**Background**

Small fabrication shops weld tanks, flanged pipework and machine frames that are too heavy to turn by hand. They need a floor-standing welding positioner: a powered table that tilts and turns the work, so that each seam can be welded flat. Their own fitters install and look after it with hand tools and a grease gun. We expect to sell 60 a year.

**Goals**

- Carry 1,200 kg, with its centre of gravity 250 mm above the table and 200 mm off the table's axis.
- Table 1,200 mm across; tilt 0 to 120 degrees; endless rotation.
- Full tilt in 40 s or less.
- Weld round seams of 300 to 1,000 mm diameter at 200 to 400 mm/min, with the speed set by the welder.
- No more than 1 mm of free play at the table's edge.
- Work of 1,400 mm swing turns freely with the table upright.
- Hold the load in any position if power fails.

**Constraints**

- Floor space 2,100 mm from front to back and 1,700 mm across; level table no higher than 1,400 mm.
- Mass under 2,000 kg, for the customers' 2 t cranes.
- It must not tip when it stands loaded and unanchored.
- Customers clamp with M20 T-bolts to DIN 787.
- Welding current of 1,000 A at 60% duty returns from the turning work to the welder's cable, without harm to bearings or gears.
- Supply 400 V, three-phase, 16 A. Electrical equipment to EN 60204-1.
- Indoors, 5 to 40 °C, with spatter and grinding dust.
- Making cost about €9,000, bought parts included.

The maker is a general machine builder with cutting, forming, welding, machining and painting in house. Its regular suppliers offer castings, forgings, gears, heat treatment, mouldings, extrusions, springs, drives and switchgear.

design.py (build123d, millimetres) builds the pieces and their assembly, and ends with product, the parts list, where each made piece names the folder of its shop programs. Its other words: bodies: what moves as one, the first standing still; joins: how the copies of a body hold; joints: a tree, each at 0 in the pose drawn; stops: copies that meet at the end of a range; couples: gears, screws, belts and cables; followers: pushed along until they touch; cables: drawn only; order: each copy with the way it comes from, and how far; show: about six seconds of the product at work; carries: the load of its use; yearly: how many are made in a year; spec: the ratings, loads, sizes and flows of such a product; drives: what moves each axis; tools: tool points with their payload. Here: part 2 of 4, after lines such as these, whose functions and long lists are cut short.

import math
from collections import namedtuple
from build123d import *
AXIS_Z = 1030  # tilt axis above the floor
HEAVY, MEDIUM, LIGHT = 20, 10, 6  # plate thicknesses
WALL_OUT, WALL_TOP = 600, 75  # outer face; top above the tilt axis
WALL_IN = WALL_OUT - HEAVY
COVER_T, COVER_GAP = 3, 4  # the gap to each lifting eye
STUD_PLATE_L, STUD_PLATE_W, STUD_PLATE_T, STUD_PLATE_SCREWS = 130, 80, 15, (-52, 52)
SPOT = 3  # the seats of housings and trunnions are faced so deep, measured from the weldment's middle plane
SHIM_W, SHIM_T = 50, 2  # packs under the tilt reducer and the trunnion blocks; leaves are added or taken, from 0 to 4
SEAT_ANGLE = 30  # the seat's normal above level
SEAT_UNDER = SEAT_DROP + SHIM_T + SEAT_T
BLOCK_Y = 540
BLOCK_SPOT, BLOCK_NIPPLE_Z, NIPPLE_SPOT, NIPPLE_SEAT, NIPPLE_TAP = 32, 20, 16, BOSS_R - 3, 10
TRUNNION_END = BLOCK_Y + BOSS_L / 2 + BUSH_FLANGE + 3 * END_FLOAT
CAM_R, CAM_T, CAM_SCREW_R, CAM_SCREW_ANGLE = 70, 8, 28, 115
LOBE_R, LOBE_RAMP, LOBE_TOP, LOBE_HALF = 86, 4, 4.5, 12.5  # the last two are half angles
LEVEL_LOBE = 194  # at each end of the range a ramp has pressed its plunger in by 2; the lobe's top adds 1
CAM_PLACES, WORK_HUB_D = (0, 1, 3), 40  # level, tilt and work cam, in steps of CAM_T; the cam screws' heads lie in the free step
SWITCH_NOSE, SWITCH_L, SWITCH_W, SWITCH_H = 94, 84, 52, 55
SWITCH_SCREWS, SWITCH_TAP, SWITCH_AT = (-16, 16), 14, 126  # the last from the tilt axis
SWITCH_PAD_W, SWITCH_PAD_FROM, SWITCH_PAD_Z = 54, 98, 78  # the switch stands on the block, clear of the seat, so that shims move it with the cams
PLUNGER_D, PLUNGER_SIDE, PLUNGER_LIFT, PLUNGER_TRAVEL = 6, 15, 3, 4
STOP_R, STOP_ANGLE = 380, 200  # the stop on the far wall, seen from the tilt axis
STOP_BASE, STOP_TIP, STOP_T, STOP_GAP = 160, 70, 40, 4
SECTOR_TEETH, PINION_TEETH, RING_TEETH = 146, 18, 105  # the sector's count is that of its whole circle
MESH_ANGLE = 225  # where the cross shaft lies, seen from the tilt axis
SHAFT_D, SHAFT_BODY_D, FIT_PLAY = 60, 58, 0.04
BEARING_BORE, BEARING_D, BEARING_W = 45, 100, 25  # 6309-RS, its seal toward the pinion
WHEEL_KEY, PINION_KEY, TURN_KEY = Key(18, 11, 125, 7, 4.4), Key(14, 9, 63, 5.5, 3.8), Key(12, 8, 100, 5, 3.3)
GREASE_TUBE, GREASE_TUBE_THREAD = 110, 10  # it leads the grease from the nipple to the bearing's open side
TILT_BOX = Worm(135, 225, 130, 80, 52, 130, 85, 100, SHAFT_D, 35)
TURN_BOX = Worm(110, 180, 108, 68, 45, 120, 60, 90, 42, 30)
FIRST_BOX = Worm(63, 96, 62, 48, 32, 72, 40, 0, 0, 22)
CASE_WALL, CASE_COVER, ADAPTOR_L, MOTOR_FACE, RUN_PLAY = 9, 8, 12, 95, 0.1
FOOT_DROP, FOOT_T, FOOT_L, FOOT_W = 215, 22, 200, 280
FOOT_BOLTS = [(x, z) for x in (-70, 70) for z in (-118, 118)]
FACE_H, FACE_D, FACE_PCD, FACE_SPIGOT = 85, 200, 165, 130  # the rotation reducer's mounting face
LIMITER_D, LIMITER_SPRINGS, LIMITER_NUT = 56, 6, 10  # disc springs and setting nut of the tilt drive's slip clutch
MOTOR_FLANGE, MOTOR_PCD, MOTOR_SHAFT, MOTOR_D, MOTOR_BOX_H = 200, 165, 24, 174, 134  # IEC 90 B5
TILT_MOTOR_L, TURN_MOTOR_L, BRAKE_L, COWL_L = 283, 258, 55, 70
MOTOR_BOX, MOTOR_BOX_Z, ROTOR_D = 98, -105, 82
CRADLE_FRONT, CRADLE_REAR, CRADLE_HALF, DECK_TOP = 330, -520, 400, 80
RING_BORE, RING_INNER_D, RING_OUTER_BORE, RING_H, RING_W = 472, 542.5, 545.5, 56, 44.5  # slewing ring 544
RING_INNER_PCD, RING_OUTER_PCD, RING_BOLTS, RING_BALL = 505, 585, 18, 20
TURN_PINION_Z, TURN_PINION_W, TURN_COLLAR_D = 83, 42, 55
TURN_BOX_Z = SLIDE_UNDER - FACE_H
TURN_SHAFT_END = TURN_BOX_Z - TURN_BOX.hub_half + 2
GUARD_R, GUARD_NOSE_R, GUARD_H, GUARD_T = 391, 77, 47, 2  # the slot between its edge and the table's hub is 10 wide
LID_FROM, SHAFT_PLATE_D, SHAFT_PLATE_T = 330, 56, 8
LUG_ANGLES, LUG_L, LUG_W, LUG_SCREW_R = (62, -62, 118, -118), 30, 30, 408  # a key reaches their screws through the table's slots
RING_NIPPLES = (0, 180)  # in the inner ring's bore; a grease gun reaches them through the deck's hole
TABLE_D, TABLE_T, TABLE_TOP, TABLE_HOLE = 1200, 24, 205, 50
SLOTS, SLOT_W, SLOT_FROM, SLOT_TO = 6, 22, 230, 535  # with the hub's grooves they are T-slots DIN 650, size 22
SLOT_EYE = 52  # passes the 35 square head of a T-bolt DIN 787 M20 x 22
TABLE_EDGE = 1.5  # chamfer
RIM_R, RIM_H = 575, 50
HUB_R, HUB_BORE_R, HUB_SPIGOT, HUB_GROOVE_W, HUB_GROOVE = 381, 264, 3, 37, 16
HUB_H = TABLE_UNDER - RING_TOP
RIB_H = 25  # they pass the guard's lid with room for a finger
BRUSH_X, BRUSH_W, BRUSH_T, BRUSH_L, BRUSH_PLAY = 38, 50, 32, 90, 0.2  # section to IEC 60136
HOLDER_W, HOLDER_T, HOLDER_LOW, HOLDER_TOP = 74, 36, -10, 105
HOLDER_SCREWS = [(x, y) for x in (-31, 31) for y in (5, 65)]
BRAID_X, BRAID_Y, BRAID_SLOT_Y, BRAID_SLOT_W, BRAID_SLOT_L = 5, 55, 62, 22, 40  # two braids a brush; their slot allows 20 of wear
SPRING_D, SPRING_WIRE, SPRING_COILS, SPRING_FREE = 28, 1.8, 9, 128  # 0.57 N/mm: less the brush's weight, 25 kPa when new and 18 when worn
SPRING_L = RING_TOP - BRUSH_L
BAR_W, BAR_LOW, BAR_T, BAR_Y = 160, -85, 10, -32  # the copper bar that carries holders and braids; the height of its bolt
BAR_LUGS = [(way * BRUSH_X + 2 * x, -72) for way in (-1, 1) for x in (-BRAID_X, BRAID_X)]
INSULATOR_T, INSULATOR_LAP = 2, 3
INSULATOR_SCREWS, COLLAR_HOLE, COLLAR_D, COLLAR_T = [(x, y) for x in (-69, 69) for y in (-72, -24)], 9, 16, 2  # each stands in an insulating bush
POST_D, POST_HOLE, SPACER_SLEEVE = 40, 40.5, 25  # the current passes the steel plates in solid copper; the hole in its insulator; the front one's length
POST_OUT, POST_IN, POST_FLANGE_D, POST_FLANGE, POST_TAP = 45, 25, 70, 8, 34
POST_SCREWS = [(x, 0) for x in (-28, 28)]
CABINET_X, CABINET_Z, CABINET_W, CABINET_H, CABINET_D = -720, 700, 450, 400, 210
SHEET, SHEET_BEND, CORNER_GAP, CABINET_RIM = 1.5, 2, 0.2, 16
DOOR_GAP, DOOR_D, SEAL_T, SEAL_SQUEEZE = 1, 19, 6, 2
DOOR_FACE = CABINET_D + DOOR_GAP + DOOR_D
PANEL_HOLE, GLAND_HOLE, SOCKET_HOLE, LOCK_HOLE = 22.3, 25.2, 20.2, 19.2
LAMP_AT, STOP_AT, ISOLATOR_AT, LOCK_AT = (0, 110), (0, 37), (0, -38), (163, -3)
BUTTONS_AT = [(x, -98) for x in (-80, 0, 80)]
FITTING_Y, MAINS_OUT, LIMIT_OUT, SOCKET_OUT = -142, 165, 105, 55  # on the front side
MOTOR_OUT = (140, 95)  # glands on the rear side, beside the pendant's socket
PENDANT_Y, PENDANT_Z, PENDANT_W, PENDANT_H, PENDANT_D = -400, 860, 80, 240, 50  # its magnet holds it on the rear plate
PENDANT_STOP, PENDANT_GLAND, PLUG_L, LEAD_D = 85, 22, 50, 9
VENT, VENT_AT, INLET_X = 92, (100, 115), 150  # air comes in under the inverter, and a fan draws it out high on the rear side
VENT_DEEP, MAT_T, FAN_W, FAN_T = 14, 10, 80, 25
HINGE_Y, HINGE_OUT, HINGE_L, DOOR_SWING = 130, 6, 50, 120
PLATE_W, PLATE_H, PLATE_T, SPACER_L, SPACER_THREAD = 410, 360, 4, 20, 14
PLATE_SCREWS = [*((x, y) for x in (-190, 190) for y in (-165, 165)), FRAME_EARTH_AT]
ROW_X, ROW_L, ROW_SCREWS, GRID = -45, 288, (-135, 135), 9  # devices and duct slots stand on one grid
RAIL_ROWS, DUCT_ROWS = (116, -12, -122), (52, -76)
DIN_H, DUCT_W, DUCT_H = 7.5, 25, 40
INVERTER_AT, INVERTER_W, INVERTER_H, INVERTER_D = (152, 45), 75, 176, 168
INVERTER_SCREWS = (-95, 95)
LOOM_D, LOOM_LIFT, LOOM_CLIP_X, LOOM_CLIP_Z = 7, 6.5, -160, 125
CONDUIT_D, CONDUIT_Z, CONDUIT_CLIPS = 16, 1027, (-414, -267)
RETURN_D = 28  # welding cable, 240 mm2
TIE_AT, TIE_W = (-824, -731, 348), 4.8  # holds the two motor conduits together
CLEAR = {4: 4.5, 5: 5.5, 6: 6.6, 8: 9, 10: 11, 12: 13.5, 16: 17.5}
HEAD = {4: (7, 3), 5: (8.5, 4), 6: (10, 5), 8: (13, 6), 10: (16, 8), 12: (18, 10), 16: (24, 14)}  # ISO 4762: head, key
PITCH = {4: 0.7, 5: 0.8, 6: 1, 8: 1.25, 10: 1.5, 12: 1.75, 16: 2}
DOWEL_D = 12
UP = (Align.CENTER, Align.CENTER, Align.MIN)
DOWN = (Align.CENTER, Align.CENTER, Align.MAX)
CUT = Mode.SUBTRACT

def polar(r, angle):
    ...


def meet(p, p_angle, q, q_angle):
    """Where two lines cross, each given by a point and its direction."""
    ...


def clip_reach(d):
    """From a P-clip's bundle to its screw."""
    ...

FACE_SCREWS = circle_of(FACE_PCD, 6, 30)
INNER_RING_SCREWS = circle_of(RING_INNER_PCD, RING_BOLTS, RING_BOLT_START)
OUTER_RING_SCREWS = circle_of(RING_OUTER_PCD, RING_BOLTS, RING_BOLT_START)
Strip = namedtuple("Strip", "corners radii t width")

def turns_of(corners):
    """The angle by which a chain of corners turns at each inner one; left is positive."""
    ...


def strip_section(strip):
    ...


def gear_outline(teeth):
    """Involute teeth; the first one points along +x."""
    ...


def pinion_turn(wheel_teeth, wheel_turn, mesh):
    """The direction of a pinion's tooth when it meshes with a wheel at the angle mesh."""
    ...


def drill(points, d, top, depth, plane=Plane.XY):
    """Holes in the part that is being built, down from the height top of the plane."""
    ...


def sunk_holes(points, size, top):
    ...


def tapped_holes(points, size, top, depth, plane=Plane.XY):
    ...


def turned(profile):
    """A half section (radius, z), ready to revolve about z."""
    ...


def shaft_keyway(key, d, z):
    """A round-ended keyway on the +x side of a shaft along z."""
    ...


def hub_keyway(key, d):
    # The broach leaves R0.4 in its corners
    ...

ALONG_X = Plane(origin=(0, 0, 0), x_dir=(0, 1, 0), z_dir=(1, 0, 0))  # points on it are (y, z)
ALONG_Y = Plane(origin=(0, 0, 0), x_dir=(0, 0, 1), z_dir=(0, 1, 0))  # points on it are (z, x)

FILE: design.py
def make_guard_lug():
    with BuildPart() as lug:
        with BuildSketch() as outline:
            with Locations((GUARD_R + LUG_L - LUG_SCREW_R, 0)):
                Rectangle(2 * LUG_L, LUG_W, align=(Align.MAX, Align.CENTER))
            fillet(outline.vertices().group_by(Axis.X)[-1], 5)
            with Locations((-LUG_SCREW_R, 0)):
                Circle(GUARD_R, mode=CUT)
            Circle(CLEAR[6] / 2 + 0.5, mode=CUT)
        extrude(amount=COVER_T)
    return lug.part


TURN_SEAT_R, TURN_SEAT_TOP = (TURN_BOX.bore - FIT_PLAY) / 2, TURN_BOX_Z + TURN_BOX.hub_half - TURN_PINION_Z
TURN_SHAFT_L, TURN_TAP = TURN_PINION_Z - TURN_SHAFT_END, 36
TURN_SHAFT_PROFILE = [(0, -TURN_SHAFT_L), (TURN_SEAT_R - 1, -TURN_SHAFT_L), (TURN_SEAT_R, 1 - TURN_SHAFT_L), (TURN_SEAT_R, TURN_SEAT_TOP), (TURN_COLLAR_D / 2, TURN_SEAT_TOP), (TURN_COLLAR_D / 2, 0)]
TURN_KEY_Z = TURN_BOX_Z + 20 - TURN_PINION_Z


def make_rotation_pinion():
    with BuildPart() as pinion:
        extrude(gear_outline(PINION_TEETH), TURN_PINION_W)
        revolve(turned([*TURN_SHAFT_PROFILE, (0, 0)]), Axis.Z)
        extrude(shaft_keyway(TURN_KEY, TURN_BOX.bore, TURN_KEY_Z), TURN_KEY.h, mode=CUT)
        tapped_holes([(0, 0)], 16, TURN_SHAFT_L, TURN_TAP, Plane.XY.reverse())
    return pinion.part


def make_shaft_plate():
    with BuildPart() as plate:
        Cylinder(SHAFT_PLATE_D / 2, SHAFT_PLATE_T, align=UP)
        drill([(0, 0)], CLEAR[16], SHAFT_PLATE_T, SHAFT_PLATE_T)
    return plate.part


# ================================================================ table
def make_table_plate():
    with BuildPart() as plate:
        with BuildSketch():
            Circle(TABLE_D / 2)
            Circle(TABLE_HOLE / 2, mode=CUT)
            with PolarLocations((SLOT_FROM + SLOT_TO) / 2, SLOTS):
                SlotOverall(SLOT_TO - SLOT_FROM, SLOT_W, mode=CUT)
            with PolarLocations(SLOT_TO, SLOTS):
                Circle(SLOT_EYE / 2, mode=CUT)  # a T-bolt's head drops in here; the slot holds its neck from turning
        extrude(amount=TABLE_T)
        chamfer(plate.edges().group_by(Axis.Z)[-1].sort_by(SortBy.LENGTH)[-1], TABLE_EDGE)
        sunk_holes(OUTER_RING_SCREWS, 12, TABLE_T)
    return plate.part


HUB_SPIGOT_R = RING_OUTER_BORE / 2 - 0.05
HUB_FIXTURE, HUB_SINK_D, HUB_SINK = OUTER_RING_SCREWS[1::3], 20, 13


def make_table_hub():
    """Its underside bears on the slewing ring and, further out, is the track of the earth brushes."""
    with BuildPart() as hub:
        revolve(turned([(HUB_BORE_R, -HUB_SPIGOT), (HUB_SPIGOT_R - 1, -HUB_SPIGOT), (HUB_SPIGOT_R, 1 - HUB_SPIGOT), (HUB_SPIGOT_R, 0), (HUB_R, 0), (HUB_R, HUB_H), (HUB_BORE_R, HUB_H)]), Axis.Z)
        with Locations((0, 0, HUB_H)):
            with PolarLocations(HUB_R / 2 + HUB_BORE_R / 2, SLOTS):
                Box(HUB_R - HUB_BORE_R + 10, HUB_GROOVE_W, HUB_GROOVE, align=DOWN, mode=CUT)  # the T-bolts' heads slide in these
        drill(OUTER_RING_SCREWS, CLEAR[12], HUB_H, HUB_H)
        drill(HUB_FIXTURE, HUB_SINK_D, HUB_SINK, HUB_SINK)  # the screws that hold it while its track is faced lie in these
        with Locations(*[(x, y, HUB_SINK) for x, y in HUB_FIXTURE]):
            Cone(HUB_SINK_D / 2, 0, HUB_SINK_D / 2 / math.tan(math.radians(59)), align=UP, mode=CUT)
    return hub.part


def make_table_rim():
    with BuildPart() as rim:
        Cylinder(RIM_R, RIM_H, align=UP)
        Cylinder(RIM_R - MEDIUM, RIM_H, align=UP, mode=CUT)
    return rim.part


RIB_L = RIM_R - MEDIUM - HUB_R


def make_table_rib():
    with BuildPart() as rib:
        with BuildSketch() as outline:
            Rectangle(RIB_L, RIB_H, align=(Align.CENTER, Align.MAX))
            chamfer(outline.vertices().group_by(Axis.Y)[-1], MEDIUM)  # clear of the ring seams
        extrude(amount=MEDIUM)
    return rib.part


# ================================================================ welding return
def make_brush_insulator():
    with BuildPart() as sheet:
        with Locations((0, BAR_LOW - INSULATOR_LAP)):
            Box(BAR_W + 2 * INSULATOR_LAP, HOLDER_TOP - BAR_LOW + INSULATOR_LAP, INSULATOR_T, align=(Align.CENTER, Align.MIN, Align.MIN))
        drill(INSULATOR_SCREWS, COLLAR_HOLE, INSULATOR_T, INSULATOR_T)
        drill([(0, BAR_Y)], POST_HOLE, INSULATOR_T, INSULATOR_T)
    return sheet.part


HOLDER_CORNER = 6.5


def make_brush_holder():
    with BuildPart() as holder:
        with Locations((0, HOLDER_LOW)):
            Box(HOLDER_W, HOLDER_TOP - HOLDER_LOW, HOLDER_T, align=(Align.CENTER, Align.MIN, Align.MIN))
        with BuildSketch():
            RectangleRounded(BRUSH_W + BRUSH_PLAY, 2 * HOLDER_TOP, HOLDER_CORNER, align=(Align.CENTER, Align.MIN))  # the brush's guide
        extrude(amount=BRUSH_T + BRUSH_PLAY, mode=CUT)
        with BuildSketch():
            with Locations((0, BRAID_SLOT_Y)):
                SlotOverall(BRAID_SLOT_L, BRAID_SLOT_W, rotation=90)  # the braids rise in it as the brush wears
        extrude(amount=HOLDER_T, mode=CUT)
        sunk_holes(HOLDER_SCREWS, 4, HOLDER_T)
    return holder.part


def make_brush_spring():
    with BuildPart() as spring:
        Cylinder(SPRING_D / 2, SPRING_L, align=UP)
        Cylinder(SPRING_D / 2 - SPRING_WIRE, SPRING_L, align=UP, mode=CUT)
    return spring.part


BAR_TAPS = [(way * BRUSH_X + x, y) for way in (-1, 1) for x, y in HOLDER_SCREWS]


def make_return_bar():
    """It is the back of both brush guides, and spreads the brushes' heat."""
    with BuildPart() as bar:
        with Locations((0, BAR_LOW)):
            Box(BAR_W, HOLDER_TOP - BAR_LOW, BAR_T, align=(Align.CENTER, Align.MIN, Align.MIN))
        drill([(0, BAR_Y)], CLEAR[16], BAR_T, BAR_T)
        drill(INSULATOR_SCREWS, COLLAR_HOLE, BAR_T, BAR_T)
        drill(BAR_LUGS, 6, BAR_T, BAR_T)
        drill(BAR_TAPS, 4, BAR_T, BAR_T)
    return bar.part


def make_return_sleeve():
    """It is clamped between the bar and the cable's lug: their bolt carries no current, and presses on metal only."""
    with BuildPart() as sleeve:
        Cylinder(POST_D / 2, SPACER_SLEEVE, align=UP)
        drill([(0, 0)], CLEAR[16], SPACER_SLEEVE, SPACER_SLEEVE)
    return sleeve.part


POST_PROFILE = [(POST_D / 2 - 1, -POST_OUT), (POST_D / 2, 1 - POST_OUT), (POST_D / 2, 0), (POST_FLANGE_D / 2, 0), (POST_FLANGE_D / 2, POST_FLANGE), (POST_D / 2, POST_FLANGE), (POST_D / 2, POST_IN)]


def make_return_post():
    """The cable's lug is bolted on its inner end, and the welder's on its outer one; only its flange bears on the insulator."""
    with BuildPart() as post:
        revolve(turned([(0, -POST_OUT), *POST_PROFILE, (0, POST_IN)]), Axis.Z)
        drill([(0, 0)], 16 - PITCH[16], POST_IN, POST_IN + POST_OUT)
        for top in (POST_IN, POST_TAP - POST_OUT):
            drill([(0, 0)], 16, top, POST_TAP)
        drill(POST_SCREWS, CLEAR[6], POST_FLANGE, POST_FLANGE)
    return post.part


def make_stud_insulator():
    """It keeps the welding return off the frame, so that no current finds its way through bearings and teeth."""
    with BuildPart() as plate:
        Box(STUD_PLATE_W, STUD_PLATE_L, STUD_PLATE_T, align=UP)
        drill([(0, 0)], POST_HOLE, STUD_PLATE_T, STUD_PLATE_T)
        drill([*POST_SCREWS, *((0, y) for y in STUD_PLATE_SCREWS)], 6, STUD_PLATE_T, STUD_PLATE_T)
    return plate.part


# ================================================================ cabinet
BEND_OUT = SHEET + SHEET_BEND
RIM_UP = DOOR_FACE - SHEET - SEAL_T + SEAL_SQUEEZE  # the rim's edge sinks a third into the door's seal
CABINET_SIDE = [(CABINET_W / 2, 0), (CABINET_W / 2, CABINET_D), (CABINET_W / 2 - CABINET_RIM, CABINET_D), (CABINET_W / 2 - CABINET_RIM, RIM_UP)]
CABINET_STRIP = Strip([*((-x, z) for x, z in CABINET_SIDE[::-1]), *CABINET_SIDE], [SHEET_BEND] * 6, SHEET, CABINET_H)
END_STRIP = Strip([(CABINET_H / 2, SHEET), (CABINET_H / 2, CABINET_D), (CABINET_H / 2 - CABINET_RIM, CABINET_D), (CABINET_H / 2 - CABINET_RIM, RIM_UP)], [SHEET_BEND] * 2, SHEET, CABINET_W - 2 * SHEET)
SIDE_RIM_L, END_RIM_L = CABINET_H - 2 * CABINET_RIM, CABINET_W - 2 * (CABINET_RIM + SHEET + CORNER_GAP)
SIDE_LEDGE_L, END_LEDGE_L = SIDE_RIM_L + 2 * (SHEET_BEND - CORNER_GAP), CABINET_W - 2 * (BEND_OUT + CORNER_GAP)  # they butt, and the corners are welded shut
FRONT_SIDE_HOLES = [((FITTING_Y, MAINS_OUT), GLAND_HOLE), ((FITTING_Y, LIMIT_OUT), GLAND_HOLE), ((FITTING_Y, SOCKET_OUT), SOCKET_HOLE)]
REAR_SIDE_HOLES = [*(((FITTING_Y, out), GLAND_HOLE) for out in MOTOR_OUT), ((FITTING_Y, SOCKET_OUT), SOCKET_HOLE)]


def make_cabinet():
    """Back and sides in one; the rim steps in, and up into the door."""
    with BuildPart() as cabinet:
        extrude(Plane.XZ * strip_section(CABINET_STRIP), CABINET_H / 2, both=True)
        for length, inset in ((SIDE_RIM_L, CABINET_RIM - SHEET_BEND), (SIDE_LEDGE_L, BEND_OUT)):
            with Locations(*[(0, way * (length + CABINET_RIM) / 2, CABINET_D - BEND_OUT) for way in (-1, 1)]):
                Box(CABINET_W - 2 * inset, CABINET_RIM, DOOR_D + 5, align=UP, mode=CUT)
        drill(PLATE_SCREWS, CLEAR[8], SHEET, SHEET)
        for at, d in FRONT_SIDE_HOLES:
            drill([at], d, CABINET_W / 2, SHEET, ALONG_X)
        for at, d in REAR_SIDE_HOLES:
            drill([at], d, SHEET - CABINET_W / 2, SHEET, ALONG_X)
        with Locations((-CABINET_W / 2, *VENT_AT)):
            Box(4 * SHEET, VENT, VENT, mode=CUT)
    return cabinet.part


def make_cabinet_end():
    """The top; it is welded in between the sides."""
    with BuildPart() as end:
        extrude(Plane.YZ * strip_section(END_STRIP), END_STRIP.width / 2, both=True)
        fillet(end.edges().filter_by(Axis.Y).group_by(Axis.Z)[0], SHEET_BEND)
        for length, inset in ((END_RIM_L, CABINET_RIM - SHEET_BEND), (END_LEDGE_L, 0)):
            with Locations(*[(way * (length / 2 + CABINET_RIM), CABINET_H / 2 - inset - CABINET_RIM, CABINET_D - BEND_OUT) for way in (-1, 1)]):
                Box(2 * CABINET_RIM, 2 * CABINET_RIM, DOOR_D + 5, align=UP, mode=CUT)
    return end.part


def make_cabinet_bottom():
    """The same end with the air inlet; it is fitted turned about, so that x runs the other way."""
    with BuildPart() as bottom:
        add(make_cabinet_end())
        with Locations((-INLET_X, CABINET_H / 2, VENT_AT[1])):
            Box(VENT, 4 * SHEET, VENT, mode=CUT)
    return bottom.part


def make_door():
    """A shallow tray with butted corners, seen from inside, so that x runs the other way."""
    with BuildPart() as door:
        Box(CABINET_W - 2 * BEND_OUT, CABINET_H - 2 * BEND_OUT, SHEET, align=UP)
        for turn in range(0, 360, 90):
            out, half = (CABINET_H / 2, CABINET_W / 2) if turn % 180 else (CABINET_W / 2, CABINET_H / 2)
            with BuildPart(mode=Mode.PRIVATE) as side:
                extrude(Plane.XZ * strip_section(Strip([(out - BEND_OUT - 1, 0), (out, 0), (out, DOOR_D)], [SHEET_BEND], SHEET, 0)), half - BEND_OUT, both=True)
                with Locations((out - SHEET / 2, 0, BEND_OUT)):
                    Box(SHEET, 2 * (half - SHEET - CORNER_GAP), DOOR_D - BEND_OUT, align=UP)
            add(side.part, rotation=(0, 0, turn))
        drill([(-x, y) for x, y in (LAMP_AT, STOP_AT, ISOLATOR_AT, *BUTTONS_AT)], PANEL_HOLE, SHEET, SHEET)
        drill([(-LOCK_AT[0], LOCK_AT[1])], LOCK_HOLE, SHEET, SHEET)
    return door.part


PLATE_TAPS = [(ROW_X + x, y) for y in (*RAIL_ROWS, *DUCT_ROWS) for x in ROW_SCREWS] + [(INVERTER_AT[0], INVERTER_AT[1] + y) for y in INVERTER_SCREWS]


def make_mounting_plate():
    with BuildPart() as plate:
        with BuildSketch():
            RectangleRounded(PLATE_W, PLATE_H, 4)
        extrude(amount=PLATE_T)
        drill(PLATE_SCREWS, CLEAR[8], PLATE_T, PLATE_T)
        drill(PLATE_TAPS, 4, PLATE_T, PLATE_T)
    return plate.part


# ================================================================ bought: drives and bearings
def stage_gap(box):
    """From a main reducer's output axis to the middle of its first stage."""
    return box.half_l + ADAPTOR_L + CASE_COVER + FIRST_BOX.half_w


def on_worm(box, x=0):
    """A place on the worm's axis, with z along it."""
    return Locations(Location((x, -box.centres, 0), (0, 90, 0)))


def worm_case(box):
    """The outside of a worm reducer's case: the wheel turns about z, the worm lies along x under it."""
    with BuildPart(mode=Mode.PRIVATE) as case:
        Cylinder(box.case_r, 2 * box.half_w)
        fillet(case.edges().filter_by(GeomType.CIRCLE), CASE_WALL)
        Box(1.6 * box.case_r, box.centres, 1.8 * box.tube_r, align=(Align.CENTER, Align.MAX, Align.CENTER))
        Cylinder(0.72 * box.case_r, 2 * (box.half_w + CASE_COVER))  # bearing covers
        with on_worm(box):
            Cylinder(box.tube_r, 2 * box.half_l)
    return case.part


def hollow_case(box):
    """Oil room and bearing bores, cut from the case that is being built."""
    Cylinder(box.case_r - CASE_WALL, 2 * (box.half_w - CASE_WALL), mode=CUT)
    Cylinder(box.hub_d / 2 + RUN_PLAY, 300, mode=CUT)
    with on_worm(box):
        Cylinder(box.tube_r - CASE_WALL, 2 * (box.half_l - 25), mode=CUT)
    with on_worm(box, box.half_l - 5):
        Cylinder(box.journal / 2 + RUN_PLAY, 2 * box.half_l + (ADAPTOR_L if box.bore else -10), align=DOWN, mode=CUT)


def main_case(box):
    with BuildPart(mode=Mode.PRIVATE) as case:
        add(worm_case(box))
        with on_worm(box, box.half_l):
            Cylinder(0.7 * box.tube_r, CASE_COVER, align=UP)
        with on_worm(box, -box.half_l):
            Cylinder(0.85 * box.tube_r, ADAPTOR_L, align=DOWN)  # carries the first stage
        with PolarLocations(0.6 * box.case_r, 6):
            Cylinder(7, 2 * (box.half_w + CASE_COVER + 5))  # cover screws
        with Locations(Location((-box.case_r, 0, 0), (0, 90, 0))):
            Cylinder(11, 16)  # oil plug with its sight glass
    return case.part


def make_tilt_reducer_case():
    with BuildPart() as case:
        add(main_case(TILT_BOX))
        with Locations((0, -FOOT_DROP, 0)):
            Box(FOOT_L, FOOT_T, FOOT_W, align=(Align.CENTER, Align.MIN, Align.CENTER))
            Box(FOOT_L - 10, FOOT_DROP - TILT_BOX.centres, 80, align=(Align.CENTER, Align.MIN, Align.CENTER))
        with BuildSketch(Plane.YZ):
            Polygon((FOOT_T - FOOT_DROP, 10 - FOOT_W / 2), (-100, 10 - TILT_BOX.half_w), (-100, TILT_BOX.half_w - 10), (FOOT_T - FOOT_DROP, FOOT_W / 2 - 10), align=None)
        extrude(amount=7, both=True)  # rib
        drill([(z, x) for x, z in FOOT_BOLTS], CLEAR[16], FOOT_T - FOOT_DROP, FOOT_T, ALONG_Y)
        hollow_case(TILT_BOX)
    return case.part


FACE_TAPS, FACE_TAP = [(y, -x) for x, y in FACE_SCREWS], 20


def make_rotation_reducer_case():
    with BuildPart() as case:
        add(main_case(TURN_BOX))
        Cylinder(FACE_D / 2, FACE_H, align=UP)
        Cylinder((FACE_SPIGOT - 0.1) / 2, TURN_BOX.hub_half, align=UP)
        chamfer(case.edges().group_by(Axis.Z)[-1], 1)
        drill(FACE_TAPS, 10, FACE_H, FACE_TAP)
        hollow_case(TURN_BOX)
    return case.part


def make_first_stage_case():
    with BuildPart() as case:
        add(worm_case(FIRST_BOX))
        with on_worm(FIRST_BOX, MOTOR_FACE):
            Cylinder(MOTOR_FLANGE / 2, 12, align=DOWN)  # IEC 90 B5
            Cone(FIRST_BOX.tube_r, 50, MOTOR_FACE - FIRST_BOX.half_l + 5, align=DOWN)
            Cylinder(65, 4, align=DOWN, mode=CUT)
            Cylinder(MOTOR_SHAFT / 2 + 5 + RUN_PLAY, 60, align=DOWN, mode=CUT)
        with BuildSketch(Plane.YZ.offset(MOTOR_FACE - 12)):
            with Locations((-FIRST_BOX.centres, 0)):
                with PolarLocations(MOTOR_PCD / 2, 4, 45):
                    RegularPolygon(8, 6, major_radius=False)  # nuts of the motor's bolts
        extrude(amount=-8)
        hollow_case(FIRST_BOX)
    return case.part


def worm_thread(box):
    """A worm about z, drawn just inside its pitch circle with rings for its thread."""
    r = box.centres - box.wheel / 2 - 0.25
    Cylinder(r, 3 * r)
    for k in range(-2, 3):
        with Locations((0, 0, 0.55 * r * k)):
            Torus(r, 0.14 * r, mode=CUT)


def make_input_worm():
    with BuildPart() as worm:
        Cylinder(FIRST_BOX.journal / 2, 2 * FIRST_BOX.half_l - 12)
        worm_thread(FIRST_BOX)
        with Locations((0, 0, 2 - MOTOR_FACE + 4)):
            Cylinder(MOTOR_SHAFT / 2 + 5, 52, align=UP)
            Cylinder(MOTOR_SHAFT / 2, 45, align=UP, mode=CUT)
    return worm.part


def worm_shaft(box):
    """The main worm, with the first stage's wheel on its end."""
    with BuildPart(mode=Mode.PRIVATE) as shaft:
        with Locations((0, 0, box.half_l - 6)):
            Cylinder(box.journal / 2, box.half_l - 6 + stage_gap(box), align=DOWN)
        worm_thread(box)
        with Locations((0, 0, -stage_gap(box))):
            Cylinder(FIRST_BOX.hub_d / 2, 2 * (FIRST_BOX.half_w + CASE_COVER) - 1)
            Cylinder(FIRST_BOX.wheel / 2 - 0.25, 24)
    return shaft.part


def make_tilt_worm():
    """The first stage's wheel slips on it at the set torque; the self-locking main stage lies behind the clutch, and holds the load."""
    with BuildPart() as worm:
        add(worm_shaft(TILT_BOX))
        end = 0.5 - stage_gap(TILT_BOX) - FIRST_BOX.half_w - CASE_COVER
        with Locations((0, 0, end)):
            Cylinder(FIRST_BOX.hub_d / 2, 1, align=DOWN)
        with Locations((0, 0, end - 1)):
            Cylinder(LIMITER_D / 2, LIMITER_SPRINGS, align=DOWN)
        hexagon(FIRST_BOX.hub_d, end - 1 - LIMITER_SPRINGS - LIMITER_NUT, LIMITER_NUT)
    return worm.part


def make_rotation_worm():
    return worm_shaft(TURN_BOX)


def worm_wheel(box, key):
    """The bronze wheel on its hollow output shaft."""
    with BuildPart(mode=Mode.PRIVATE) as wheel:
        Cylinder(box.wheel / 2 - 0.25, 0.18 * box.wheel)
        Cylinder(0.38 * box.wheel, 0.18 * box.wheel, mode=CUT)
        Cylinder(0.38 * box.wheel, 0.08 * box.wheel)
        Cylinder(box.hub_d / 2, 2 * box.hub_half)
        Cylinder(box.hub_d / 2 + 8, 2 * (box.half_w - CASE_WALL - RUN_PLAY))  # shoulders for its thrust bearings
        Cylinder(box.bore / 2, 2 * box.hub_half, mode=CUT)
        chamfer([e for e in wheel.edges().filter_by(GeomType.CIRCLE) if abs(e.radius - box.bore / 2) < 0.01], 1)
        hub_keyway(key, box.bore)
    return wheel.part


def make_tilt_worm_wheel():
    return worm_wheel(TILT_BOX, WHEEL_KEY)


def make_rotation_worm_wheel():
    return worm_wheel(TURN_BOX, TURN_KEY)


TILT_ENTRY, TURN_ENTRY = ((way * (MOTOR_BOX / 2 + 22), MOTOR_BOX_H - 26, MOTOR_BOX_Z) for way in (1, -1))  # the mouths of their glands


def motor_stator(length, mouth):
    """An IEC 90 B5 motor's housing with its winding: the flange's face is z = 0, the terminal box faces +y."""
    back = COWL_L - length
    with BuildPart(mode=Mode.PRIVATE) as motor:
        with BuildSketch(Plane.XY.offset(-45)):
            Circle(0.44 * MOTOR_D)
            with PolarLocations(0.45 * MOTOR_D, 24, 7.5):
                Rectangle(0.1 * MOTOR_D, 4)
        extrude(amount=back + 45)
        Cylinder(0.39 * MOTOR_D, 46, align=DOWN)
        Cylinder(MOTOR_FLANGE / 2, 11, align=DOWN)
        Cylinder(64.95, 3.5, align=UP)
        with BuildSketch(Plane.XY.offset(-11)):
            with PolarLocations(MOTOR_PCD / 2, 4, 45):
                RegularPolygon(8, 6, major_radius=False)
        extrude(amount=-6.4)
        with Locations((0, MOTOR_BOX_H, MOTOR_BOX_Z)):
            Box(MOTOR_BOX, MOTOR_BOX_H - 0.33 * MOTOR_D, MOTOR_BOX, align=(Align.CENTER, Align.MAX, Align.CENTER))
            Box(MOTOR_BOX + 4, 8, MOTOR_BOX + 4, align=(Align.CENTER, Align.MAX, Align.CENTER))
        with Locations(Location(mouth, (0, math.copysign(90, mouth[0]), 0))):
            Cylinder(15, 24, align=DOWN)
            Cylinder(CONDUIT_D / 2 + 0.5, 30, align=DOWN, mode=CUT)
        with Locations((0, 0, -30)):
            Cylinder(ROTOR_D / 2 + 0.3, -back - 45, align=DOWN, mode=CUT)
        Cylinder(MOTOR_SHAFT / 2 + RUN_PLAY, 2 * length, mode=CUT)
    return motor.part


def motor_cowl(length, extra=0):
    with BuildPart(mode=Mode.PRIVATE) as cowl:
        with Locations((0, 0, COWL_L - length)):
            Cylinder(MOTOR_D / 2, COWL_L + extra, align=DOWN)
            fillet(cowl.edges().group_by(Axis.Z)[0], 9)
            Cylinder(MOTOR_D / 2 - 4, COWL_L + extra - 3, align=DOWN, mode=CUT)
        with Locations((0, 0, -length - extra)):
            with PolarLocations(46, 16):
                Box(46, 5, 8, mode=CUT)  # air grille
    return cowl.part


def motor_rotor(length, extra=0):
    with BuildPart(mode=Mode.PRIVATE) as rotor:
        with Locations((0, 0, 50)):
            Cylinder(MOTOR_SHAFT / 2, length + extra + 35, align=DOWN)
        with Locations((0, 0, -50)):
            Cylinder(ROTOR_D / 2, length - COWL_L - 85, align=DOWN)
        with Locations((0, 0, 35 - length - extra)):
            Cylinder(18, 28)
            with PolarLocations(40, 7):
                Box(50, 3, 28)  # fan
    return rotor.part


def make_tilt_motor_stator():
    return motor_stator(TILT_MOTOR_L, TILT_ENTRY)


def make_tilt_motor_cowl():
    return motor_cowl(TILT_MOTOR_L, BRAKE_L)


def make_tilt_motor_rotor():
    return motor_rotor(TILT_MOTOR_L, BRAKE_L)


def motor_brake(length):
    with BuildPart(mode=Mode.PRIVATE) as brake:
        with Locations((0, 0, COWL_L - length)):
            Cylinder(52, 14, align=DOWN)  # friction disc and armature
            with Locations((0, 0, -14)):
                Cylinder(64, 34, align=DOWN)  # coil and springs
            Cylinder(MOTOR_SHAFT / 2 + RUN_PLAY, BRAKE_L, align=DOWN, mode=CUT)
    return brake.part


def make_tilt_brake():
    return motor_brake(TILT_MOTOR_L)


def make_rotation_brake():
    return motor_brake(TURN_MOTOR_L)


def make_rotation_motor_stator():
    return motor_stator(TURN_MOTOR_L, TURN_ENTRY)


def make_rotation_motor_cowl():
    return motor_cowl(TURN_MOTOR_L, BRAKE_L)


def make_rotation_motor_rotor():
    return motor_rotor(TURN_MOTOR_L, BRAKE_L)


RING_RACE_R, RING_TAP = (RING_INNER_D + RING_OUTER_BORE) / 4, 28
RING_PORTS = [Plane((*polar(RING_BORE / 2 + 1, angle), RING_H / 2), x_dir=(0, 0, 1), z_dir=(*polar(-1, angle), 0)) for angle in RING_NIPPLES]


def make_slewing_inner_ring():
    with BuildPart() as ring:
        Cylinder(RING_INNER_D / 2, RING_W, align=UP)
        chamfer(ring.edges().group_by(Axis.Z)[0], 0.5)
        with Locations((0, 0, RING_H / 2)):
            Torus(RING_RACE_R, RING_BALL / 2)  # the row of balls
        drill([(0, 0)], RING_BORE, RING_W, RING_W)
        drill(INNER_RING_SCREWS, CLEAR[12], RING_W, RING_W)
        for port in RING_PORTS:  # seat and thread of a nipple, and the way on to the balls
            drill([(0, 0)], NIPPLE_SPOT, 2, 2, port)
            drill([(0, 0)], 6, 0, NIPPLE_TAP, port)
            drill([(0, 0)], 4, 0, RING_RACE_R - RING_BORE / 2, port)
    return ring.part


def make_slewing_outer_ring():
    with BuildPart() as ring:
        with BuildSketch(Plane.XY.offset(RING_H - RING_W)):
            add(gear_outline(RING_TEETH))
            Circle(RING_OUTER_BORE / 2, mode=CUT)
        extrude(amount=RING_W)
        with Locations((0, 0, RING_H / 2)):
            Torus(RING_RACE_R, RING_BALL / 2 + RUN_PLAY, mode=CUT)
        drill(OUTER_RING_SCREWS, 12, RING_H, RING_TAP)
    return ring.part


BEARING_RACE_R, BEARING_BALL = (BEARING_BORE + BEARING_D) / 4, 17


def make_bearing_inner_ring():
    with BuildPart() as ring:
        Cylinder(BEARING_RACE_R - 5, BEARING_W, align=UP)
        with Locations((0, 0, BEARING_W / 2)):
            Torus(BEARING_RACE_R, BEARING_BALL / 2)
        drill([(0, 0)], BEARING_BORE, BEARING_W, BEARING_W)
    return ring.part


def make_bearing_seal():
    with BuildPart() as seal:
        with BuildSketch(Plane.XY.offset(1)):
            Circle(BEARING_RACE_R + 5)
            Circle(BEARING_RACE_R - 5, mode=CUT)
        extrude(amount=2)
    return seal.part


def make_bearing_outer_ring():
    with BuildPart() as ring:
        Cylinder(BEARING_D / 2, BEARING_W, align=UP)
        chamfer(ring.edges().filter_by(GeomType.CIRCLE), 1)
        drill([(0, 0)], 2 * BEARING_RACE_R + 10, BEARING_W, BEARING_W)
        with Locations((0, 0, BEARING_W / 2)):
            Torus(BEARING_RACE_R, BEARING_BALL / 2 + 0.05, mode=CUT)
    return ring.part


# ================================================================ bought: fasteners and fittings
def hexagon(across, z, height, mode=Mode.ADD):
    with BuildSketch(Plane.XY.offset(z), mode=Mode.PRIVATE) as outline:
        RegularPolygon(across / 2, 6, major_radius=False)
    extrude(outline.sketch, height, mode=mode)


def shank(size, length):
    revolve(turned([(0, -length), (size / 2 - 0.5, -length), (size / 2, 0.5 - length), (size / 2, 0), (0, 0)]), Axis.Z)


def make_cap_screw(size, length):
    """ISO 4762"""
    with BuildPart() as screw:
        Cylinder(HEAD[size][0] / 2, size, align=UP)
        chamfer(screw.edges().group_by(Axis.Z)[-1], size / 10)
        shank(size, length)
        hexagon(HEAD[size][1], 0.45 * size, size, CUT)
    return screw.part


def make_dome_screw(size, length, head_d, head_h):
    """ISO 7380 and ISO 7045"""
    with BuildPart() as screw:
        Cylinder(head_d / 2, head_h, align=UP)
        fillet(screw.edges().group_by(Axis.Z)[-1], 0.7 * head_h)
        shank(size, length)
        hexagon(0.62 * size, 0.4 * head_h, head_h, CUT)
    return screw.part


def make_hex_bolt(size, length, across, head_h):
    """ISO 4017"""
    with BuildPart() as bolt:
        hexagon(across, 0, head_h)
        shank(size, length)
    return bolt.part


def make_nut(size, across, height):
    with BuildPart() as nut:
        hexagon(across, 0, height)
        drill([(0, 0)], size, height, height)
    return nut.part


def make_washer(bore, d, t):
    with BuildPart() as washer:
        Cylinder(d / 2, t, align=UP)
        drill([(0, 0)], bore, t, t)
    return washer.part


def make_shim():
    with BuildPart() as shim:
        with BuildSketch():
            RectangleRounded(SHIM_W, SHIM_W, 3)
            SlotCenterPoint((SHIM_W / 2, 0), (SHIM_W, 0), 17, mode=CUT)
        extrude(amount=SHIM_T)
    return shim.part


def make_insulating_bush():
    with BuildPart() as bush:
        Cylinder(COLLAR_D / 2, COLLAR_T, align=UP)
        Cylinder(COLLAR_HOLE / 2 - 0.1, BAR_T + INSULATOR_T / 2, align=DOWN)
        drill([(0, 0)], 6.2, COLLAR_T, COLLAR_T + BAR_T + INSULATOR_T)
    return bush.part


def make_standoff():
    with BuildPart() as standoff:
        hexagon(13, 0, SPACER_L)
        shank(8, SPACER_THREAD)
        drill([(0, 0)], 8, SPACER_L, SPACER_THREAD)
    return standoff.part


def make_dowel(length):
    with BuildPart() as dowel:
        Cylinder(DOWEL_D / 2, length, align=UP)
        chamfer(dowel.edges().filter_by(GeomType.CIRCLE), 1.2)
    return dowel.part

def make_key(key, d):
    """It lies in its keyway, on the +x side of a shaft along z."""
    with BuildPart() as bar:
        extrude(shaft_keyway(key, d, 0), key.h)
    return bar.part


def make_grease_nipple():
    """DIN 71412 A, M6"""
    with BuildPart() as nipple:
        Cylinder(3, 5.5, align=DOWN)
        chamfer(nipple.edges().group_by(Axis.Z)[0], 0.6)
        with BuildSketch():
            RegularPolygon(3.5, 6, major_radius=False, rotation=30)
        extrude(amount=3)
        revolve(turned([(0, 3), (3, 3), (2.45, 4.4), (2.45, 5.8), (3.25, 6.8), (3.25, 7.9), (1.6, 10.5), (0, 10.5)]), Axis.Z)
        drill([(0, 0)], 2, 10.5, 0.5)
        with Locations((0, 0, 9.6)):
            Sphere(0.9)  # the ball that closes it
        drill([(0, 0)], 2.5, 3, 8.5)
    return nipple.part


def make_grease_tube():
    """Its thread ends at z = 0; a key goes into its other end."""
    with BuildPart() as tube:
        shank(6, GREASE_TUBE)
        drill([(0, 0)], 2.5, 0, GREASE_TUBE)
        hexagon(3, -GREASE_TUBE, 4, CUT)
    return tube.part


GLAND_H, GLAND_THREAD = 26, 10


def make_gland():
    with BuildPart() as gland:
        Cylinder(14.5, GLAND_H, align=UP)
        fillet(gland.edges().group_by(Axis.Z)[-1], 5)
        hexagon(30, 0, 6)
        hexagon(30, 8, 10)
        shank(25, GLAND_THREAD)
        drill([(0, 0)], CONDUIT_D + 1, GLAND_H, GLAND_H + GLAND_THREAD)
    return gland.part


def make_mains_gland():
    """Its plug stays in until the installer's cable is fitted."""
    with BuildPart() as gland:
        add(make_gland())
        Cylinder(CONDUIT_D / 2 + 1, GLAND_H + 2, align=UP)
    return gland.part


CLIP_W, CLIP_T = {5: 12, 6: 15}, 1  # the band's width goes with its screw


def make_clip(d, size):
    """A P-clip: the bundle runs along y, the screw stands at +x."""
    with BuildPart() as clip:
        Box(clip_reach(d) + 6, CLIP_W[size], 2 * CLIP_T, align=(Align.MIN, Align.CENTER, Align.MIN))
        with Locations(Location((0, 0, d / 2 + CLIP_T + 0.2), (90, 0, 0))):
            Cylinder(d / 2 + CLIP_T + 0.2, CLIP_W[size])
            Cylinder(d / 2 + 0.2, CLIP_W[size], mode=CUT)
        drill([(clip_reach(d), 0)], CLEAR[size], 2 * CLIP_T, 2 * CLIP_T)
    return clip.part


def make_cable_tie():
    """Round two conduits that run along z, side by side."""
    with BuildPart() as tie:
        with BuildSketch():
            SlotOverall(2 * CONDUIT_D + 4.6, CONDUIT_D + 2.6)
            SlotOverall(2 * CONDUIT_D + 2, CONDUIT_D, mode=CUT)
        extrude(amount=TIE_W / 2, both=True)
        with Locations((0, CONDUIT_D / 2 + 3)):
            Box(7, 5.5, 8)
    return tie.part


def make_loom_clip():
    """The loom runs along x."""
    with BuildPart() as clip:
        Box(16, 16, 2, align=UP)
        with Locations(Location((0, 0, LOOM_LIFT), (0, 90, 0))):
            Cylinder(LOOM_D / 2 + 1.4, 8)
            Cylinder(LOOM_D / 2 + 0.1, 8, mode=CUT)
    return clip.part


Lug = namedtuple("Lug", "hole palm t reach wire")
BRAID_LUG, RETURN_LUG, EARTH_LUG, FRAME_LUG = Lug(6.4, 15, 2.5, 30, 8), Lug(17, 40, 6, 80, RETURN_D), Lug(6.4, 11, 1, 18, 3), Lug(8.4, 14, 1, 22, 3)


def make_lug(lug):
    """A crimped cable lug: its palm lies on z = 0, the cable leaves along +x."""
    with BuildPart() as terminal:
        with BuildSketch():
            Circle(lug.palm / 2)
            Rectangle(0.55 * lug.reach, 0.7 * lug.palm, align=(Align.MIN, Align.CENTER))
        extrude(amount=lug.t)
        with Locations(Location((lug.reach, 0, lug.wire / 2 + 1.5), (0, 90, 0))):
            Cylinder(lug.wire / 2 + 1.4, 0.55 * lug.reach, align=DOWN)
            Cylinder(lug.wire / 2 + 0.1, 0.4 * lug.reach, align=DOWN, mode=CUT)
        drill([(0, 0)], lug.hole, lug.t, lug.t)
    return terminal.part


def make_earth_brush():
    with BuildPart() as brush:
        with BuildSketch():
            RectangleRounded(BRUSH_W, BRUSH_L, 1, align=(Align.CENTER, Align.MIN))
        extrude(amount=BRUSH_T)
    return brush.part


def make_earth_stud():
    with BuildPart() as stud:
        Cylinder(4.5, 1, align=UP)
        Cylinder(3, 12, align=UP)
    return stud.part


# ================================================================ bought: limit switch, built about its screws
SWITCH_FRONT = SWITCH_AT - SWITCH_NOSE
SWITCH_LID, SWITCH_SINK = 3, 4
SWITCH_ENTRY = (-SWITCH_W / 2 - 16, SWITCH_FRONT - 59, SWITCH_H / 2)
PLUNGER_ZS = [TRUNNION_END + CAM_T * (k + 0.5) - BLOCK_Y - SWITCH_PAD_Z for k in CAM_PLACES]
RAMP = polar(LOBE_R, LEVEL_LOBE + LOBE_TOP), polar(LOBE_R - LOBE_RAMP, LEVEL_LOBE + LOBE_HALF)
RAMP_WAY = turns_of(RAMP)[0][0]
ON_RAMP = meet([p + v for p, v in zip(RAMP[0], polar(PLUNGER_D / 2 + 0.02, RAMP_WAY - 90))], RAMP_WAY, polar(PLUNGER_SIDE, 90 + SEAT_ANGLE), SEAT_ANGLE)
# The centre of a plunger's round end: on the level cam's ramp, and free.
PLUNGER_YS = [SWITCH_AT - math.sqrt(r ** 2 - PLUNGER_SIDE ** 2) + out for r, out in ((math.hypot(*ON_RAMP), 0), (LOBE_R + PLUNGER_D / 2, PLUNGER_LIFT), (LOBE_R + PLUNGER_D / 2, PLUNGER_LIFT))]


def make_limit_switch():
    with BuildPart() as switch:
        with BuildSketch():
            with Locations((0, SWITCH_FRONT)):
                RectangleRounded(SWITCH_W, SWITCH_L, 3, align=(Align.CENTER, Align.MAX))
        extrude(amount=SWITCH_H - SWITCH_LID)
        with Locations(Location(SWITCH_ENTRY, (0, -90, 0))):
            Cylinder(12, 17, align=DOWN)
            Cylinder(CONDUIT_D / 2 + 0.5, 16, align=DOWN, mode=CUT)
        drill([(z, -PLUNGER_SIDE) for z in PLUNGER_ZS], PLUNGER_D + 0.1, SWITCH_FRONT, 24, ALONG_Y)
        drill([(x, 0) for x in SWITCH_SCREWS], CLEAR[5], SWITCH_H, SWITCH_H)
        drill([(x, 0) for x in SWITCH_SCREWS], 9.5, SWITCH_H, SWITCH_SINK)
    return switch.part


def make_limit_switch_lid():
    with BuildPart() as lid:
        with BuildSketch():
            with Locations((0, SWITCH_FRONT - 3)):
                RectangleRounded(SWITCH_W - 2, SWITCH_L - 3, 3, align=(Align.CENTER, Align.MAX))
        extrude(amount=SWITCH_LID)
        drill([(x, 0) for x in SWITCH_SCREWS], 9.5, SWITCH_LID, SWITCH_LID)
        drill([(x, y) for x in (-20, 20) for y in (SWITCH_FRONT - 9, SWITCH_FRONT + 6 - SWITCH_L)], 5, SWITCH_LID, 1)
    return lid.part


def make_limit_plunger():
    with BuildPart() as plunger:
        Cylinder(PLUNGER_D / 2, 26 + PLUNGER_D / 2, align=DOWN)
        Sphere(PLUNGER_D / 2)
    return plunger.part


# ================================================================ bought: cabinet fittings; z = 0 is the panel's face
BARREL_D, BARREL_L, BEZEL_H, BLOCK_DEEP = 22, 16, 9, 52


def make_button_bezel():
    with BuildPart() as bezel:
        Cylinder(14.5, BEZEL_H, align=UP)
        chamfer(bezel.edges().group_by(Axis.Z)[-1], 1)
        with BuildSketch():
            RectangleRounded(30, 27, 2, align=(Align.CENTER, Align.MIN))  # holder of its label
        extrude(amount=2.5)
        with Locations((0, 20, 2.5)):
            Box(26, 10, 1, align=DOWN, mode=CUT)
        shank(BARREL_D, BARREL_L)
    return bezel.part


def make_button_cap():
    with BuildPart() as cap:
        with Locations((0, 0, BEZEL_H)):
            Cylinder(13, 8, align=UP)
        fillet(cap.edges().group_by(Axis.Z)[-1], 4)
    return cap.part


def contact_block(w, h):
    """The fixing ring behind the door, with the contacts on it."""
    with BuildPart(mode=Mode.PRIVATE) as block:
        with Locations((0, 0, -SHEET)):
            Cylinder(14.5, BARREL_L, align=DOWN)
        with Locations((0, 0, -BLOCK_DEEP)):
            Box(w, h, BLOCK_DEEP - BARREL_L - SHEET, align=UP)
            with GridLocations(w / 3, h - 12, 3, 2):
                Cylinder(3, 3, align=UP, mode=CUT)  # terminal screws
        drill([(0, 0)], BARREL_D, 0, BARREL_L + 0.5)
    return block.part


CONTACTS, ISOLATOR_BODY = (30, 40), (48, 54)


def make_contact_block():
    return contact_block(*CONTACTS)


def make_isolator_body():
    return contact_block(*ISOLATOR_BODY)


def stop_stem(mode):
    """The stem by which an emergency stop's head is captive in its collar."""
    with Locations((0, 0, 4)):
        Cylinder(5, 8, align=UP, mode=mode)
        Cylinder(8, 2, align=UP, mode=mode)


def make_stop_collar():
    with BuildPart() as collar:
        Cylinder(30, 1.5, align=UP)
        Cylinder(14.5, 12, align=UP)
        shank(BARREL_D, BARREL_L)
        stop_stem(CUT)
    return collar.part


def make_stop_head():
    with BuildPart() as head:
        with Locations((0, 0, 20)):
            Cylinder(20, 14, align=UP)
            fillet(head.edges().group_by(Axis.Z)[-1], 7)
            Cylinder(10, 8, align=DOWN)
        stop_stem(Mode.ADD)
    return head.part


def make_isolator_plate():
    with BuildPart() as plate:
        with BuildSketch():
            RectangleRounded(64, 64, 8)
        extrude(amount=6)
        Cylinder(30, 16, align=UP)
        shank(BARREL_D, BARREL_L)
    return plate.part


def make_isolator_knob():
    with BuildPart() as knob:
        with Locations((0, 0, 16)):
            Cylinder(27, 8, align=UP)
            Box(13, 52, 20, align=UP)
        fillet(knob.edges().group_by(Axis.Z)[-1], 3)
    return knob.part


LOCK_GRIP = DOOR_FACE - CABINET_D + SHEET


def make_lock_barrel():
    with BuildPart() as barrel:
        with BuildSketch():
            RectangleRounded(30, 36, 3)
        extrude(amount=4)
        shank(19, LOCK_GRIP - 0.2)
        drill([(0, 0)], 13.1, 4, 30)
    return barrel.part


def make_lock_tongue():
    with BuildPart() as tongue:
        with BuildSketch(Plane.XY.offset(-LOCK_GRIP)):
            with Locations((24, 0)):
                SlotOverall(64, 16)
        extrude(amount=-2.5)
        chamfer(tongue.edges().group_by(Axis.Z)[-1], 1.5)  # it rides up behind the rim
        with Locations((0, 0, 4)):
            Cylinder(6.5, LOCK_GRIP + 5, align=DOWN)
            Box(2.5, 8, 6, align=DOWN, mode=CUT)
    return tongue.part


def hinge_half(way):
    """About the hinge's axis, which runs along y: -1 is the cabinet's half, 1 the door's."""
    with BuildPart(mode=Mode.PRIVATE) as half:
        with Locations(Location((0, way * (HINGE_L / 4 + 0.05), 0), (90, 0, 0))):
            Cylinder(5, HINGE_L / 2 - 0.1)
        with Locations((HINGE_OUT - 1.5, way * (HINGE_L / 4 + 0.05), way * 8)):
            Box(3, HINGE_L / 2 - 0.1, 14)
        with Locations(Location((0, 9, 0), (90, 0, 0))):
            Cylinder(2.5 + 0.05 * (way > 0), 20 + way, mode=CUT if way > 0 else Mode.ADD)
        if way < 0:
            with Locations(Rot(0, -DOOR_SWING, 0) * Pos(HINGE_OUT - 4.5, 0, 5.2)):  # the stop that the door's leaf meets
                Box(3, HINGE_L - 10, 7, align=UP)
                Box(3, HINGE_L / 2 - 5, 2, align=(Align.CENTER, Align.MAX, Align.MAX))
    return half.part


def make_hinge_pin_half():
    return hinge_half(-1)


def make_hinge_door_half():
    return hinge_half(1)


def make_door_seal():
    with BuildPart() as seal:
        with BuildSketch():
            RectangleRounded(CABINET_W - 22, CABINET_H - 22, 6)
            RectangleRounded(CABINET_W - 46, CABINET_H - 46, 1, mode=CUT)
        extrude(amount=SEAL_T)
    return seal.part


def panel_socket(*circles):
    """circles: radius and count of each ring of pins."""
    with BuildPart(mode=Mode.PRIVATE) as socket:
        Cylinder(13, 3, align=UP)
        Cylinder(11, 16, align=UP)
        shank(20, 12)
        drill([(0, 0)], 17, 16, 11)
        with Locations((0, 0, 5)):
            for r, pins in circles:
                with PolarLocations(r, pins):
                    Cylinder(0.75, 8, align=UP)
    return socket.part


def make_pendant_socket():
    return panel_socket((6, 9), (2.2, 3))


def make_pedal_socket():
    return panel_socket((4, 2))


def make_pendant_plug():
    """About its socket; its ring is screwed on the socket's neck."""
    with BuildPart() as plug:
        revolve(turned([(11, 6), (13.5, 6), (13.5, 22), (10.5, 22), (10.5, 38), (7, PLUG_L), (LEAD_D / 2, PLUG_L), (LEAD_D / 2, 30), (0, 30), (0, 13.2), (8.4, 13.2), (8.4, 16), (11, 16)]), Axis.Z)
    return plug.part


def make_pendant_case():
    """Its back is z = 0. From the top: emergency stop, speed, tilt up and down, table forward and reverse, table stop."""
    with BuildPart() as case:
        with BuildSketch():
            RectangleRounded(PENDANT_W, PENDANT_H, 8)
        extrude(amount=PENDANT_D)
        fillet(case.edges().group_by(Axis.Z)[-1], 4)
        with Locations((0, 30, PENDANT_D)):
            Cylinder(13, 16, align=UP)
        with Locations(*[(x, y, PENDANT_D) for x in (-18, 18) for y in (-15, -55)], (0, -92, PENDANT_D)):
            Cylinder(14, 6, align=UP)
            Cylinder(11, 9, align=UP)
        with Locations(ALONG_Y.offset(-PENDANT_H / 2) * Pos(PENDANT_D / 2, 0)):
            Cylinder(10, PENDANT_GLAND, align=DOWN)
            Cylinder(LEAD_D / 2, PENDANT_GLAND, align=DOWN, mode=CUT)
        with Locations((0, PENDANT_STOP, PENDANT_D)):
            Cylinder(14.5, 12, align=UP)
            stop_stem(CUT)
    return case.part


def make_vent_filter():
    with BuildPart() as vent:
        with BuildSketch():
            RectangleRounded(VENT + 24, VENT + 24, 4)
        extrude(amount=7)
        Box(VENT - 0.4, VENT - 0.4, VENT_DEEP, align=DOWN)
        with Locations((0, 0, -SHEET - 0.1)):
            Box(VENT + 1, 20, 2, align=DOWN)  # barbs
        Box(VENT - 3, VENT - 3, MAT_T, align=DOWN, mode=CUT)
        drill([(0, 0)], FAN_W - 4, 0, VENT_DEEP)
        with GridLocations(0, 9, 1, 9):
            Box(VENT - 10, 5, 7, align=UP, mode=CUT)
    return vent.part


def make_filter_mat():
    with BuildPart() as mat:
        Box(VENT - 3, VENT - 3, MAT_T, align=DOWN)
    return mat.part


def make_fan():
    with BuildPart() as fan:
        with BuildSketch():
            RectangleRounded(FAN_W, FAN_W, 4)
            Circle(FAN_W / 2 - 2, mode=CUT)
            Circle(17)
            with PolarLocations(27, 7):
                Rectangle(24, 3)
        extrude(amount=-FAN_T)
    return fan.part


# ================================================================ bought: switchgear; z = 0 is the mounting plate's face
def make_din_rail():
    """EN 60715 top hat, 35 x 7.5"""
    with BuildPart() as rail:
        Box(ROW_L, 27, DIN_H, align=UP)
        with Locations((0, 0, DIN_H)):
            Box(ROW_L, 35, 1, align=DOWN)
            Box(ROW_L, 25, DIN_H - 1, align=DOWN, mode=CUT)
        drill([(x, 0) for x in ROW_SCREWS], CLEAR[4], 1, 1)
    return rail.part


def make_duct():
    with BuildPart() as duct:
        Box(ROW_L, DUCT_W, DUCT_H, align=UP)
        with Locations((0, 0, 1)):
            Box(ROW_L, DUCT_W - 2, DUCT_H, align=UP, mode=CUT)
        with Locations((0, 0, 6)):
            with GridLocations(GRID, 0, ROW_L // GRID - 1, 1):
                Box(6, DUCT_W, DUCT_H, align=UP, mode=CUT)
        drill([(x, 0) for x in ROW_SCREWS], CLEAR[4], 1, 1)
    return duct.part


Device = namedtuple("Device", "w h d nose poles pitch")
BREAKER, CONTROL_BREAKER, TRANSFORMER = Device(53, 80, 68, 45, 3, 18), Device(35, 80, 68, 45, 2, 18), Device(78, 80, 90, 52, 4, 18)
CONTACTOR, OVERLOAD, RELAY = Device(44, 78, 86, 40, 5, 9), Device(44, 78, 92, 36, 5, 9), Device(16, 78, 70, 30, 2, 9)
SUPPLY, TERMINALS, END_CLAMP = Device(35, 78, 90, 56, 3, 9), Device(279, 46, 47, 14, 31, 9), Device(8, 46, 36, 14, 1, 9)
PHASE_RELAY, FUSE_HOLDER = Device(26, 80, 68, 45, 3, 9), Device(17.5, 80, 62, 45, 1, 9)


def din_device(device):
    """Clipped to the rail: a body with a row of terminal screws along its top and bottom, and a raised front."""
    shoulder = 0.72 * device.d
    with BuildPart(mode=Mode.PRIVATE) as body:
        with Locations((0, 0, 3)):
            Box(device.w, device.h, shoulder + DIN_H - 3, align=UP)
            Box(device.w, device.nose, device.d + DIN_H - 3, align=UP)
        with Locations((0, 0, DIN_H)):
            Box(device.w, 35.2, 1.1, align=DOWN, mode=CUT)
            Box(device.w, 33.8, DIN_H, align=DOWN, mode=CUT)  # the barbs reach under the rail's edges
        with Locations((0, 0, shoulder + DIN_H)):
            with GridLocations(device.pitch, device.h - 12, device.poles, 2):
                Cylinder(3, 4, align=DOWN, mode=CUT)
    return body.part


def breaker(device):
    with BuildPart(mode=Mode.PRIVATE) as body:
        add(din_device(device))
        with Locations((0, 5, device.d + DIN_H)):
            Box(device.w - 8, 8, 9, align=UP)  # toggle
    return body.part


def make_main_breaker():
    return breaker(BREAKER)


def make_control_breaker():
    return breaker(CONTROL_BREAKER)


def make_phase_relay():
    return din_device(PHASE_RELAY)


def make_fuse_holder():
    return din_device(FUSE_HOLDER)


def make_transformer():
    return din_device(TRANSFORMER)


def make_contactor():
    return din_device(CONTACTOR)


def make_overload_relay():
    return din_device(OVERLOAD)


def make_relay():
    return din_device(RELAY)


def make_dc_supply():
    return din_device(SUPPLY)


def make_terminal_row():
    return din_device(TERMINALS)


def make_end_clamp():
    return din_device(END_CLAMP)


def make_inverter():
    with BuildPart() as inverter:
        Box(INVERTER_W, INVERTER_H, INVERTER_D, align=UP)
        Box(30, INVERTER_H + 28, 3, align=UP)
        drill([(0, y) for y in INVERTER_SCREWS], CLEAR[4], 3, 3)
        with Locations((0, 0, 6)):
            with GridLocations(9, 0, 7, 1):
                Box(5, INVERTER_H, 30, align=UP, mode=CUT)  # heat sink
        with Locations((0, 55, INVERTER_D)):
            Box(52, 30, 1, align=DOWN, mode=CUT)  # display
        drill([(x, 15) for x in (-20, 0, 20)], 12, INVERTER_D, 1)
    return inverter.part


# ================================================================ places
def place(origin, z=(0, 0, 1), x=(1, 0, 0)):
    return Plane(origin, x_dir=x, z_dir=z).location


def side_way(angle):
    """A direction in the side view."""
    x, z = polar(1, angle)
    return x, 0, z


def facing(side, y, at=(0, 0), angle=0):
    """On the near (-1) or far (1) side, y out from the middle and at from the tilt axis: z points outward, x along angle."""
    return place((at[0], side * y, AXIS_Z + at[1]), (0, side, 0), side_way(angle))


def over(points, z=0):
    return [Pos(x, y, z) for x, y in points]


SIDES = (-1, 1)
FLIP = Rot(180, 0, 0)
PIVOT = Pos(0, 0, AXIS_Z)
SIDE_VIEW = facing(-1, 0)  # x and y of the side views; z comes toward the viewer
NEAR_WALL = facing(-1, WALL_OUT)
BLOCKS = [facing(side, BLOCK_Y, angle=SEAT_ANGLE + 90 * side) for side in SIDES]
SEATS = [block * Pos(0, -SEAT_UNDER) * Rot(-90, 0, 0) for block in BLOCKS]
CHEEK_FACES = [facing(side, CRADLE_HALF, angle=90 + 90 * side) for side in SIDES]
TRUNNIONS = [face * Pos(0, 0, -SPOT) for face in CHEEK_FACES]
TILT_STOP = place(facing(1, WALL_IN, polar(STOP_R, STOP_ANGLE)).position, side_way(STOP_ANGLE - 90), side_way(STOP_ANGLE)) * Pos(0, 0, -STOP_T / 2)
CAMS = [facing(-1, TRUNNION_END + CAM_T * k) for k in CAM_PLACES]
FAR_CAP = facing(1, TRUNNION_END, angle=180)
SWITCH = BLOCKS[0] * Pos(0, -SWITCH_AT, SWITCH_PAD_Z)
TILT_KEY_ANGLE = pinion_turn(SECTOR_TEETH, 270, MESH_ANGLE)
